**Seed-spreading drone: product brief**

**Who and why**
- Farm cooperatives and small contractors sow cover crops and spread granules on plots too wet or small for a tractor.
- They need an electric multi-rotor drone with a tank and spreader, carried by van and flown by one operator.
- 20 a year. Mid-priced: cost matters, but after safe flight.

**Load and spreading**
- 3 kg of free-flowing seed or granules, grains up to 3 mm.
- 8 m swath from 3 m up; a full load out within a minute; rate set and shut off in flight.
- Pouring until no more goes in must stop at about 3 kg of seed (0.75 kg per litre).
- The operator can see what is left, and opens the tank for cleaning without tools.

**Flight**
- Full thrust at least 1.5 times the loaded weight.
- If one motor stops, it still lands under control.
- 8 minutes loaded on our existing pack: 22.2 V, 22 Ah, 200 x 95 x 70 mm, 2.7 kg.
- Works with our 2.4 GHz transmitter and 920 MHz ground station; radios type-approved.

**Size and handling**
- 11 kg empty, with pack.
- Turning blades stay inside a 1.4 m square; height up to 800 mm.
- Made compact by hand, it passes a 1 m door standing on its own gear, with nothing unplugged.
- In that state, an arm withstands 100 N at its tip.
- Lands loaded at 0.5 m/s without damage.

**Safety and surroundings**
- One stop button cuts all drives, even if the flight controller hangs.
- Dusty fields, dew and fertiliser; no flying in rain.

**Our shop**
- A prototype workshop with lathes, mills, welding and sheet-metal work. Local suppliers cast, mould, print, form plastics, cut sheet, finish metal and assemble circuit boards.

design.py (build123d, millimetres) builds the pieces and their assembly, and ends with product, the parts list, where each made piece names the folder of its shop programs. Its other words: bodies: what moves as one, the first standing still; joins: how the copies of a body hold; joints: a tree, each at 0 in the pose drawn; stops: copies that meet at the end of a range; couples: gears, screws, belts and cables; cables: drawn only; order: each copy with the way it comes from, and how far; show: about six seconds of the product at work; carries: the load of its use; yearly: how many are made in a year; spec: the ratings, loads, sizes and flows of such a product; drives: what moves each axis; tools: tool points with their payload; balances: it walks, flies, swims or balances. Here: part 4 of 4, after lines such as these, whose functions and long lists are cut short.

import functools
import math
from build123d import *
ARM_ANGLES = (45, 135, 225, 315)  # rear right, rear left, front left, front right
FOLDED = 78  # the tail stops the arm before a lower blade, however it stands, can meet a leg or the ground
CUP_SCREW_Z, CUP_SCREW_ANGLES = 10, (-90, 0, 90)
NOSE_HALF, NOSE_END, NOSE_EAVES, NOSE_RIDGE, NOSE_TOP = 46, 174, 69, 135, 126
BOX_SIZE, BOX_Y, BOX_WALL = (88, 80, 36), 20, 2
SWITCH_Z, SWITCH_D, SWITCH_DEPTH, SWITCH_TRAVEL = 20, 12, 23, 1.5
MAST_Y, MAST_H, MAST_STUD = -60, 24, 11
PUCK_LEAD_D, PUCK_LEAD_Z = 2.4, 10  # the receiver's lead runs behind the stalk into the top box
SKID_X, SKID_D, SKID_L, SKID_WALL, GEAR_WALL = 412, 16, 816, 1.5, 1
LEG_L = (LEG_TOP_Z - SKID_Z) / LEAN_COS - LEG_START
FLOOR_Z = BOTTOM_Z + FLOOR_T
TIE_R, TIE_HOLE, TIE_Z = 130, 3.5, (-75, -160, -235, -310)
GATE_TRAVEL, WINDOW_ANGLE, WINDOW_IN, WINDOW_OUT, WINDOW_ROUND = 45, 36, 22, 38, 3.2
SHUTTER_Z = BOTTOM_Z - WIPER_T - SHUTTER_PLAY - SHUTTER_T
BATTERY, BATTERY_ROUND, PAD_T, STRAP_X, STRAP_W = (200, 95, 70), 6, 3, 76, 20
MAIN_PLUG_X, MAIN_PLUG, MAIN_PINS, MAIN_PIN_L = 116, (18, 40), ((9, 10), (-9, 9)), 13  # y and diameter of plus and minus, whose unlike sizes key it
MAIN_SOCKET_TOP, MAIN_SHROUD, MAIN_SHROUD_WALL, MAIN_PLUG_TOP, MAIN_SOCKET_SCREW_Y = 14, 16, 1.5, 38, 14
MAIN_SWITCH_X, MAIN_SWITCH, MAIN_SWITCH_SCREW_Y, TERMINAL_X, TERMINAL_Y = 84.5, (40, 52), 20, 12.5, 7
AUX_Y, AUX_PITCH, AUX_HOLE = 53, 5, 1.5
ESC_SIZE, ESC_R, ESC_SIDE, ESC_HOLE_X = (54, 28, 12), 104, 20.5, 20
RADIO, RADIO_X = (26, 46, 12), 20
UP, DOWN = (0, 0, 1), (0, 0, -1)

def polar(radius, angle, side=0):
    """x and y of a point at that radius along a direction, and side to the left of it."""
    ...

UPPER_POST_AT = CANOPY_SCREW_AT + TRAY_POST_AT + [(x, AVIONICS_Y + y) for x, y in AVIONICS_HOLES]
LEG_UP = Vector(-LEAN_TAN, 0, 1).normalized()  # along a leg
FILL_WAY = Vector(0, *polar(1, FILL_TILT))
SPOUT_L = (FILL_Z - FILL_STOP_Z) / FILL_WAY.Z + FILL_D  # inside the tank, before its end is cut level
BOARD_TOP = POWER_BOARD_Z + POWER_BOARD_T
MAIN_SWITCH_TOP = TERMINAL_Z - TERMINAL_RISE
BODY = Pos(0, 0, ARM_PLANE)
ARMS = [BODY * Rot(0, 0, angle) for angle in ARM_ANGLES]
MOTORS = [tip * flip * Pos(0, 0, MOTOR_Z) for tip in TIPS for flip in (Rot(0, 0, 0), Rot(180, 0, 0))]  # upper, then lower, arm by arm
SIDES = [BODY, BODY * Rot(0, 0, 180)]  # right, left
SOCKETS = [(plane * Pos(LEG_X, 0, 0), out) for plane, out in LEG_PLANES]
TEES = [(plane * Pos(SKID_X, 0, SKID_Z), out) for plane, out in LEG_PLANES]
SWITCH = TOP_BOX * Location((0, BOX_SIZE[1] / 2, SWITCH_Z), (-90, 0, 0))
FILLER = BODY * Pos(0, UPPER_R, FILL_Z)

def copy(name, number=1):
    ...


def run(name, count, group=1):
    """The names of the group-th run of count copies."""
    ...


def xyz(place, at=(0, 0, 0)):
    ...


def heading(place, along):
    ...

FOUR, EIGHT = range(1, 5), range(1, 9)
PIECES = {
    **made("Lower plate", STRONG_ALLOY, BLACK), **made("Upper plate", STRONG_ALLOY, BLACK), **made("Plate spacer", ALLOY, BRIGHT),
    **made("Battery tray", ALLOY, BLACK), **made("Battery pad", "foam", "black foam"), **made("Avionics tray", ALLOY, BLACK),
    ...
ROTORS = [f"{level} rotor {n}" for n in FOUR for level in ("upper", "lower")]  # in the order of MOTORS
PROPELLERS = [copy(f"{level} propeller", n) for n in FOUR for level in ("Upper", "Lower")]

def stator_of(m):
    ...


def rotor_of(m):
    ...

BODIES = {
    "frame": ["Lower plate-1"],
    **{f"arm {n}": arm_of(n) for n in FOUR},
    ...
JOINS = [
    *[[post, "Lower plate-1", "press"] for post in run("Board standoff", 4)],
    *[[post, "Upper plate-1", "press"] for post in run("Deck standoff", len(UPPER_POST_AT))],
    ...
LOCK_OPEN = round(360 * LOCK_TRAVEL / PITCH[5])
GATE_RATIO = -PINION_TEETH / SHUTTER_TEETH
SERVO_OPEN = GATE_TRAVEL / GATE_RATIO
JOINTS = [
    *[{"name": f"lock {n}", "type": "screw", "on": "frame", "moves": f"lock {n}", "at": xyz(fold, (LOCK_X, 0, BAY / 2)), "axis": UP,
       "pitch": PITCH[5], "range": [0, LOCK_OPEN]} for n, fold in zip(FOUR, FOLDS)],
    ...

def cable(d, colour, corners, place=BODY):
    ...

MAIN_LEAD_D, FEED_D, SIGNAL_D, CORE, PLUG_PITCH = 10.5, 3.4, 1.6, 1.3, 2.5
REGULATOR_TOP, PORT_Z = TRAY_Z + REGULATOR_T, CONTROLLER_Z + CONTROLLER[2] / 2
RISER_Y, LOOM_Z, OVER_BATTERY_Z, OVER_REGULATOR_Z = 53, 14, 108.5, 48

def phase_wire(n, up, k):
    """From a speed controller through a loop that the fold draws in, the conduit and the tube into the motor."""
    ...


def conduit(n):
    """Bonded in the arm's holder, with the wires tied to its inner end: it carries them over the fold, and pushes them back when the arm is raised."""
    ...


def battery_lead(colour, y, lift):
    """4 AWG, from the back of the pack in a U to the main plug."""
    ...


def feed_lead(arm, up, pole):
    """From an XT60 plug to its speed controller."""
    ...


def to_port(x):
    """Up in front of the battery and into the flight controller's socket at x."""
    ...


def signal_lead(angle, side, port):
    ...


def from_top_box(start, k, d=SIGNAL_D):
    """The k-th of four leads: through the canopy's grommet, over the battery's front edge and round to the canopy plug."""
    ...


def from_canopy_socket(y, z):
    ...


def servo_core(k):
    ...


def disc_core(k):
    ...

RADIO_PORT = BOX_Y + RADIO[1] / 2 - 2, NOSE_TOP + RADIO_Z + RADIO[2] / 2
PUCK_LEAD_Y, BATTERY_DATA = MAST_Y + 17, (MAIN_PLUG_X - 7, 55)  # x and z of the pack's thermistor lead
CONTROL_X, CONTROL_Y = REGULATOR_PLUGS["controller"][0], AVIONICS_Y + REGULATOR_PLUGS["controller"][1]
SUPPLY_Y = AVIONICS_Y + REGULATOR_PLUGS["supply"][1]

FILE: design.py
CABLES = [
    *[phase_wire(n, up, k) for n in FOUR for up in (1, -1) for k in (-1, 0, 1)],
    *[feed_lead(arm, up, pole) for arm in ARMS for up in (1, -1) for pole in (1, -1)],
    *[signal_lead(angle, side, port) for (angle, side), port in zip([(a, s) for a in ARM_ANGLES for s in (ESC_SIDE, -ESC_SIDE)], (2.5, 7.5, -7.5, -2.5, -17.5, -12.5, 17.5, 12.5))],
    *[conduit(n) for n in FOUR],
    battery_lead("red", MAIN_PINS[0][0], 0), battery_lead("black", MAIN_PINS[1][0], MAIN_LEAD_D + 0.5),
    cable(SIGNAL_D, "white", [(90, BATTERY[1] / 2 - 0.5, BATTERY_DATA[1]), (90, 62, BATTERY_DATA[1]), (BATTERY_DATA[0], 62, BATTERY_DATA[1]), (BATTERY_DATA[0], 0, BATTERY_DATA[1]),
                              (BATTERY_DATA[0], 0, MAIN_PLUG_TOP)]),
    cable(SIGNAL_D, "white", [(MAIN_PLUG_X - MAIN_PLUG[0] / 2, 0, 5), (95, 0, 5), (75, 0, LOOM_Z), *to_port(-22.5)]),
    *[cable(2, colour, [(x, AUX_Y, BOARD_TOP), (x, AUX_Y, OVER_REGULATOR_Z), (x, SUPPLY_Y, OVER_REGULATOR_Z), (x, SUPPLY_Y, REGULATOR_TOP)])
      for colour, x in (("red", -AUX_PITCH / 2), ("black", AUX_PITCH / 2))],
    cable(2.8, "grey", [(CONTROL_X, CONTROL_Y, REGULATOR_TOP), (CONTROL_X, CONTROL_Y, OVER_REGULATOR_Z), (CONTROL_X, RISER_Y, OVER_REGULATOR_Z), (CONTROL_X, RISER_Y, LOOM_Z), *to_port(22.5)]),
    cable(SIGNAL_D, "grey", [(MAIN_SWITCH_X, -TERMINAL_Y, MAIN_SWITCH_TOP - 2), (MAIN_SWITCH_X, -TERMINAL_Y, LOOM_Z), *to_port(27.5)]),
    cable(SIGNAL_D, "red", [*from_canopy_socket(6, 2), (MAIN_SWITCH_X, TERMINAL_Y, LOOM_Z), (MAIN_SWITCH_X, TERMINAL_Y, MAIN_SWITCH_TOP - 2)]),
    cable(3.4, "grey", [*from_canopy_socket(-6, -1), *to_port(-27.5)]),
    *[from_top_box([(side * RADIO_X, *RADIO_PORT), (side * RADIO_X, RADIO_PORT[0] + 10, RADIO_PORT[1]), (side * RADIO_X, RADIO_PORT[0] + 10, NOSE_TOP + 9)], side + 1) for side in (-1, 1)],
    from_top_box([(0, BOX_Y + BOX_SIZE[1] / 2 - SWITCH_DEPTH, NOSE_TOP + SWITCH_Z)], 1),
    from_top_box([(0, PUCK_LEAD_Y, NOSE_TOP + MAST_H), (0, PUCK_LEAD_Y, NOSE_TOP + PUCK_LEAD_Z)], 3, PUCK_LEAD_D),
    *[servo_core(k) for k in (-1, 0, 1)],
    *[disc_core(k) for k in (-0.5, 0.5)],
]


# ---------------------------------------------------------------- order of assembly
def put(names, along=None, travel=0, place=BODY):
    step = {"put": [names] if isinstance(names, str) else list(names)}
    return {**step, "from": heading(place, along), "travel": travel} if along else step


def group(name, *steps):
    return {"group": name, "steps": list(steps)}


def motor_steps(m):
    motor = MOTORS[m - 1]
    return [
        group(f"motor {m}", put(stator_of(m) + rotor_of(m)), put(copy("Motor cup", m), DOWN, 10, motor), put(run("Motor screw", 4, m), DOWN, 35, motor)),
        put(f"@motor {m}", UP, 30, motor),
        *[put(screw, (*polar(1, angle), 0), 12, motor) for screw, angle in zip(run("Cup screw", 3, m), CUP_SCREW_ANGLES)]]


def arm_steps(n):
    arm, bushes = ARMS[n - 1], run("Hinge bush", 2, n)
    return [
        group(f"arm {n}", put(copy("Fold sleeve", n)), put(bushes[0], (0, 1, 0), 10, arm), put(bushes[1], (0, -1, 0), 10, arm),
              group(f"tube {n}", put(copy("Arm tube", n)), put(copy("Conduit holder", n), (-1, 0, 0), 20, arm)), put(f"@tube {n}", (1, 0, 0), 50, arm),
              group(f"tip {n}", put(copy("Tip fitting", n)), put(copy("Wire guide", n), (-1, 0, 0), 50, arm)), put(f"@tip {n}", (1, 0, 0), 40, arm),
              put(run("Tube bolt", 2, n), (0, -1, 0), 45, arm), put(run("Tube nut", 2, n), (0, 1, 0), 10, arm), put(run("Arm pinch screw", 3, n), (0, -1, 0), 30, arm),
              *motor_steps(2 * n - 1), *motor_steps(2 * n)),
        put(copy("Conduit guide", n), (1, 0, 0), 45, arm), put(f"@arm {n}", (1, 0, 0), 40, arm), put(copy("Hinge pin", n), (0, -1, 0), 45, arm), put(copy("Pin clip", n), DOWN, 15),
        put(copy("Lock washer", n), UP, 15), put(copy("Lock screw", n), UP, 15), put(copy("Lock keeper", n), UP, 15)]


def leg_steps(n):
    socket, out = SOCKETS[n - 1]
    return [put(copy("Leg", n), tuple(-LEG_UP), LEG_L + 20, socket), put(copy("Upper leg bolt", n), (0, out, 0), 40, socket), put(copy("Upper leg nut", n), (0, -out, 0), 9, socket)]


def tee_steps(n):
    tee, out = TEES[n - 1]
    return [put(run("Clamp screw", 2, n), (0, out, 0), 20, tee), put(run("Clamp nut", 2, n), (0, -out, 0), 8, tee), put(copy("Skid tee", n), tuple(-LEG_UP), 30, tee),
            put(copy("Lower leg bolt", n), (0, out, 0), 40, tee), put(copy("Lower leg nut", n), (0, -out, 0), 9, tee)]


ORDER = [
    put("Lower plate-1"), put(run("Board standoff", 4), DOWN, 12),
    put(run("Root block", 4), UP, 20), put(run("Lower block screw", 16), DOWN, 12),
    put(run("Plate spacer", 8), UP, 10), put(run("Lower spacer screw", 8), DOWN, 12),
    put(run("Speed controller", 8), UP, 50), put(run("Controller screw", 16), DOWN, 10),
    put("Main switch-1", UP, 50), put(run("Main switch screw", 2), DOWN, 10), put("Main socket-1", UP, 50), put(run("Main socket screw", 2), DOWN, 10),
    group("power board", put("Power board-1"), put(run("Motor socket", 8) + run("Terminal post", 2), UP, 10)),
    put("@power board", UP, 50), put(run("Power board screw", 4), UP, 50), put(run("Motor plug", 8), UP, 40),
    put(run("Bus link", 2), UP, 40), put(run("Terminal screw", 6), UP, 40), put(run("Leg socket", 2), UP, 50),
    group("upper deck", put("Upper plate-1"), put(run("Deck standoff", len(UPPER_POST_AT)), DOWN, 10),
          put("Canopy socket-1", UP, 20), put(run("Canopy socket screw", 2), UP, 15), put(run("Canopy socket nut", 2), DOWN, 15),
          put(run("Damper", 4), UP, 15), put("Avionics tray-1", UP, 15)),
    put("@upper deck", UP, 30), put(run("Upper block screw", 16) + run("Upper spacer screw", 8), UP, 15), put(run("Socket bolt", 8), UP, 60), put(run("Socket nut", 8), DOWN, 12),
    put(run("Lock dowel", 8), UP, 10), put(run("Lock plate", 4), UP, 10), put(run("Lock plate screw", 8), UP, 15),
    group("tank",
          put("Spider-1"), *[put(copy("Tank frame", n), (1, 0, 0), 20, arm) for n, arm in zip(FOUR, ARMS)], put(run("Floor post", 4), DOWN, 10), put(run("Spider screw", 4), UP, 25),
          put("Step ring-1", DOWN, 245), put("Lower wall-1", DOWN, 245), put("Upper wall-1", UP, 125),
          *[put(run("Wall screw", 2, n), (1, 0, 0), 12, arm) for n, arm in zip(FOUR, ARMS)],
          put("Hopper cone-1", UP, 325), put("Filler neck-1", tuple(FILL_WAY), round(SPOUT_L)),
          group("dispenser",
                put("Gate hub-1"), put(["Gear motor-1", "Gear motor shaft-1"], UP, 30), put(run("Gear motor screw", 4), DOWN, 15), put("Spindle-1", DOWN, 15), put("Set screw-1", (1, 0, 0), 25),
                put("Thrust washer-1", UP, 50), put("Shutter-1", UP, 50), put("Gate wiper-1", UP, 50), put("Tank floor-1", UP, 50),
                group("servo", put("Drive housing-1"), put(["Servo case-1", "Servo output-1"], DOWN, 45), put(run("Servo washer", 4), DOWN, 20), put(run("Servo screw", 4), DOWN, 25)),
                put("@servo", UP, 50), put(run("Hub screw", 3), DOWN, 50), put("Pinion-1", DOWN, 15), put(run("Pinion screw", 4), DOWN, 12),
                put("Gear guard-1", DOWN, 50), put(["Housing screw-1", *run("Guard screw", 2)], DOWN, 20), put(run("Guard nut", 2), UP, 10), put("Funnel-1", UP, 45),
                put("Spreading disc-1", DOWN, 15), put("Disc washer-1", DOWN, 5), put("Disc screw-1", DOWN, 15)),
          {"put": run("Cable tie", len(TIE_Z)), "in_place": "tied"}, put("@dispenser", DOWN, 45), put(run("Floor screw", 4), DOWN, 15),
          group("lid", put("Tank lid-1"), put("Lid grommet-1", UP, 30)), put("@lid", UP, 10), put(run("Lid screw", 4), UP, 12),
          put("Fill plug-1", tuple(FILL_WAY), 25), put(run("Hanger spacer", 4), UP, 10)),
    put("@tank", DOWN, 30), put(run("Hanger screw", 4), UP, 70),
    *leg_steps(3), *leg_steps(4), put(run("Cross clamp", 2, 2), tuple(-LEG_UP), 60, SIDES[1]),
    group("cross tubes", put(run("Cross tube", 2)), put("Cross tie-1", (1, 0, 0), 40), put("Cross tie-2", (-1, 0, 0), 40)), put("@cross tubes", (1, 0, 0), 35),
    put(run("Cross clamp", 2, 1), (1, 0, 0), 35), *leg_steps(1), *leg_steps(2),
    *[step for n in FOUR for step in tee_steps(n)],
    put(run("Skid", 2), (0, -1, 0), SKID_L / 2 + 60), put(run("Tee screw", 8), UP, 20), put(run("Tee nut", 8), DOWN, 8),
    put(["Skid cap-1", "Skid cap-4"], (0, -1, 0), 35), put(["Skid cap-2", "Skid cap-3"], (0, 1, 0), 35),
    *[step for n in FOUR for step in arm_steps(n)],
    put("Regulator board-1", UP, 30), put(run("Regulator screw", 4), UP, 30), put("Flight controller-1", UP, 30),
    put("Battery tray-1", UP, 30), put(run("Tray screw", 4), UP, 30), put("Battery pad-1", UP, 30), put("Battery-1", UP, 30),
    {"put": run("Battery strap", 2), "in_place": "tied"}, put("Main plug-1", UP, 110), put("Canopy plug-1", UP, 90),
    group("canopy",
          put("Canopy-1"), put("Canopy grommet-1", UP, 30), put(run("Canopy bush", 4), UP, 15), put(run("Canopy nut", 4), DOWN, 60),
          group("top box", put("Top box-1"), put(["Arming switch-1", "Arming button-1"], UP, 30, SWITCH), {"put": ["Switch nut-1"], "path": [[0, -24, 0], [0, 0, -35]]},
                put(["Radio receiver-1", "Telemetry radio-1"], DOWN, 40)),
          put("@top box", UP, 15), put(run("Top box screw", 4), DOWN, 160), put("Antenna mast-1", UP, 15), put("Mast nut-1", DOWN, 160), put("Satellite receiver-1", UP, 20)),
    put("@canopy", UP, 140), put(run("Canopy screw", 4), UP, 15),
    *[step for m, motor in zip(EIGHT, MOTORS) for step in (put(PROPELLERS[m - 1], UP, 15, motor), put(copy("Propeller cap", m), UP, 10, motor), put(run("Propeller screw", 2, m), UP, 20, motor))],
]


def spin(turns):
    return {rotor: 360 * turns * (1 if rotor.startswith("upper") else -1) for rotor in ROTORS}


product = {
    "name": "Coaxial octocopter with spreading tank",
    "yearly": 20,
    "pieces": PIECES,
    "bodies": BODIES,
    "joins": JOINS,
    "joints": JOINTS,
    "stops": [*[{"joint": f"fold {n}", "at": at, "between": [copy("Fold sleeve", n), copy("Root block", n)]} for n in FOUR for at in (0, FOLDED)],
              *[{"joint": f"lock {n}", "at": LOCK_OPEN, "between": [copy("Lock screw", n), copy("Lock keeper", n)]} for n in FOUR]],
    "couples": [{"follows": "gate", "drive": "gate servo", "ratio": GATE_RATIO, "between": ["Shutter-1", "Pinion-1"]}],
    # With 3 kg aboard a rotor hovers on about 0.59 N m at 3,750 rpm; on 1.0 N m it turns 4,900 rpm and pulls 40 N, less a fifth for the pairing.
    # That is full throttle: 260 rpm/V x (25.2 V - 30 A x 0.19 ohm of winding and pack) = 5,050 rpm, so the propeller itself limits the current.
    # The open gate passes about 7 kg a minute, which asks 0.057 N m of the disc at 860 rpm and is thrown about 9 m wide from 3 m up.
    "drives": [
        *[{"joint": rotor, "by": [copy("Motor stator", m), copy("Motor magnets", m)], "rated": 0.6, "peak": 1.0, "speed": 29400} for m, rotor in zip(EIGHT, ROTORS)],
        {"joint": "gate servo", "by": ["Servo case-1", "Servo output-1"], "rated": 0.7, "peak": 2, "speed": 375},
        {"joint": "disc", "by": ["Gear motor-1", "Gear motor shaft-1"], "rated": 0.06, "peak": 0.12, "speed": 6000}],
    "tools": [{"on": "Tank floor-1", "at": xyz(BODY, (0, 0, FLOOR_Z)), "payload_kg": 3}],
    "balances": True,
    "carries": [{"on": ["Tank floor-1"], "newtons": 30}],
    # Rails
    #   22.2 V  battery, 22 Ah 25C; 100 A in hover, 243 A at full throttle. A 4 AWG pair (21 mm2, 90 K of rise at a lasting full throttle) to the 250 A main plug,
    #           the 300 A main switch and two 40 mm2 links to the power board. The switch's electronic fuse opens on a short only, and no flight current trips it.
    #    12 V   regulator board, 3 A: disc motor.    6 V  regulator board, 3 A: gate servo.    5 V  regulator board, 3 A: flight controller, radios and sensors.
    #           The regulator board takes 22.2 V through a 7.5 A blade fuse on the power board, an 18 AWG pair and its own 5 A fuse.
    # Loads and inputs
    #   Rotor motors, 8    30 A peak each: a 50 A speed controller, fed from an XT60 by a 14 AWG pair; three 16 AWG phase wires through the arm;
    #                      a two-core signal lead from the flight controller. They sense position by back-EMF and have no encoder or brake.
    #   Gate servo         2.5 A at stall: three-core lead from the regulator board, which passes the controller's pulse on. Its own potentiometer is the sensor.
    #   Disc motor         0.7 A rated, 3 A at stall: two-core lead from the regulator board's MOSFET, with a flywheel diode; pulse width from the flight controller.
    #   Flight controller  five-core lead from the regulator board: 5 V, ground, pack voltage divided by 11, gate pulse, disc pulse. On a low pack it shuts the gate and lands.
    #   Pack thermistor    through the main plug's signal contacts to the flight controller.    Current sensor: one lead from the main switch to the flight controller.
    #   Satellite receiver, radio receiver, telemetry radio: one lead each to the canopy plug, and one cable from its socket to the flight controller, which feeds them.
    #   Arming switch      the stop button: its loop runs through doubled contacts of the canopy plug straight to the main switch, which feeds it. Released, or with the
    #                      canopy unplugged, it cuts all drives without the flight controller; so the pack is changed and the canopy fitted on a dead craft.
    # Light leads end in keyed plugs, phase wires in bullet plugs and the dispenser's cores in a sealed plug under the hopper; only the sockets on boards and modules are drawn
    "cables": CABLES,
    "order": ORDER,
    "show": [
        {"move": spin(2), "seconds": 1.5},
        {"move": {**spin(5), "disc": -720, "gate servo": SERVO_OPEN}, "seconds": 1.5, "steady": True},
        {"move": {**spin(8), "disc": -1800}, "seconds": 1.5, "steady": True},
        {"move": {**spin(10), "disc": -2520, "gate servo": 0}, "seconds": 1.5}],
    "spec": {
        "grams": 11000,
        "volts": 22.2,
        "loads": [{"on": copy("Tip fitting", n), "newtons": 65, "way": UP} for n in FOUR],  # full thrust of a rotor pair
        "flows": [{"of": "seed", "bar": 0, "in": xyz(FILLER, (0, -10, 0)), "out": xyz(BODY, (*polar((WINDOW_IN + WINDOW_OUT) / 2, GATE_TRAVEL), SHUTTER_Z - 3)),
                   "open": {"gate servo": SERVO_OPEN}, "shut": {"gate servo": 0}, "bore": 12}]},
}
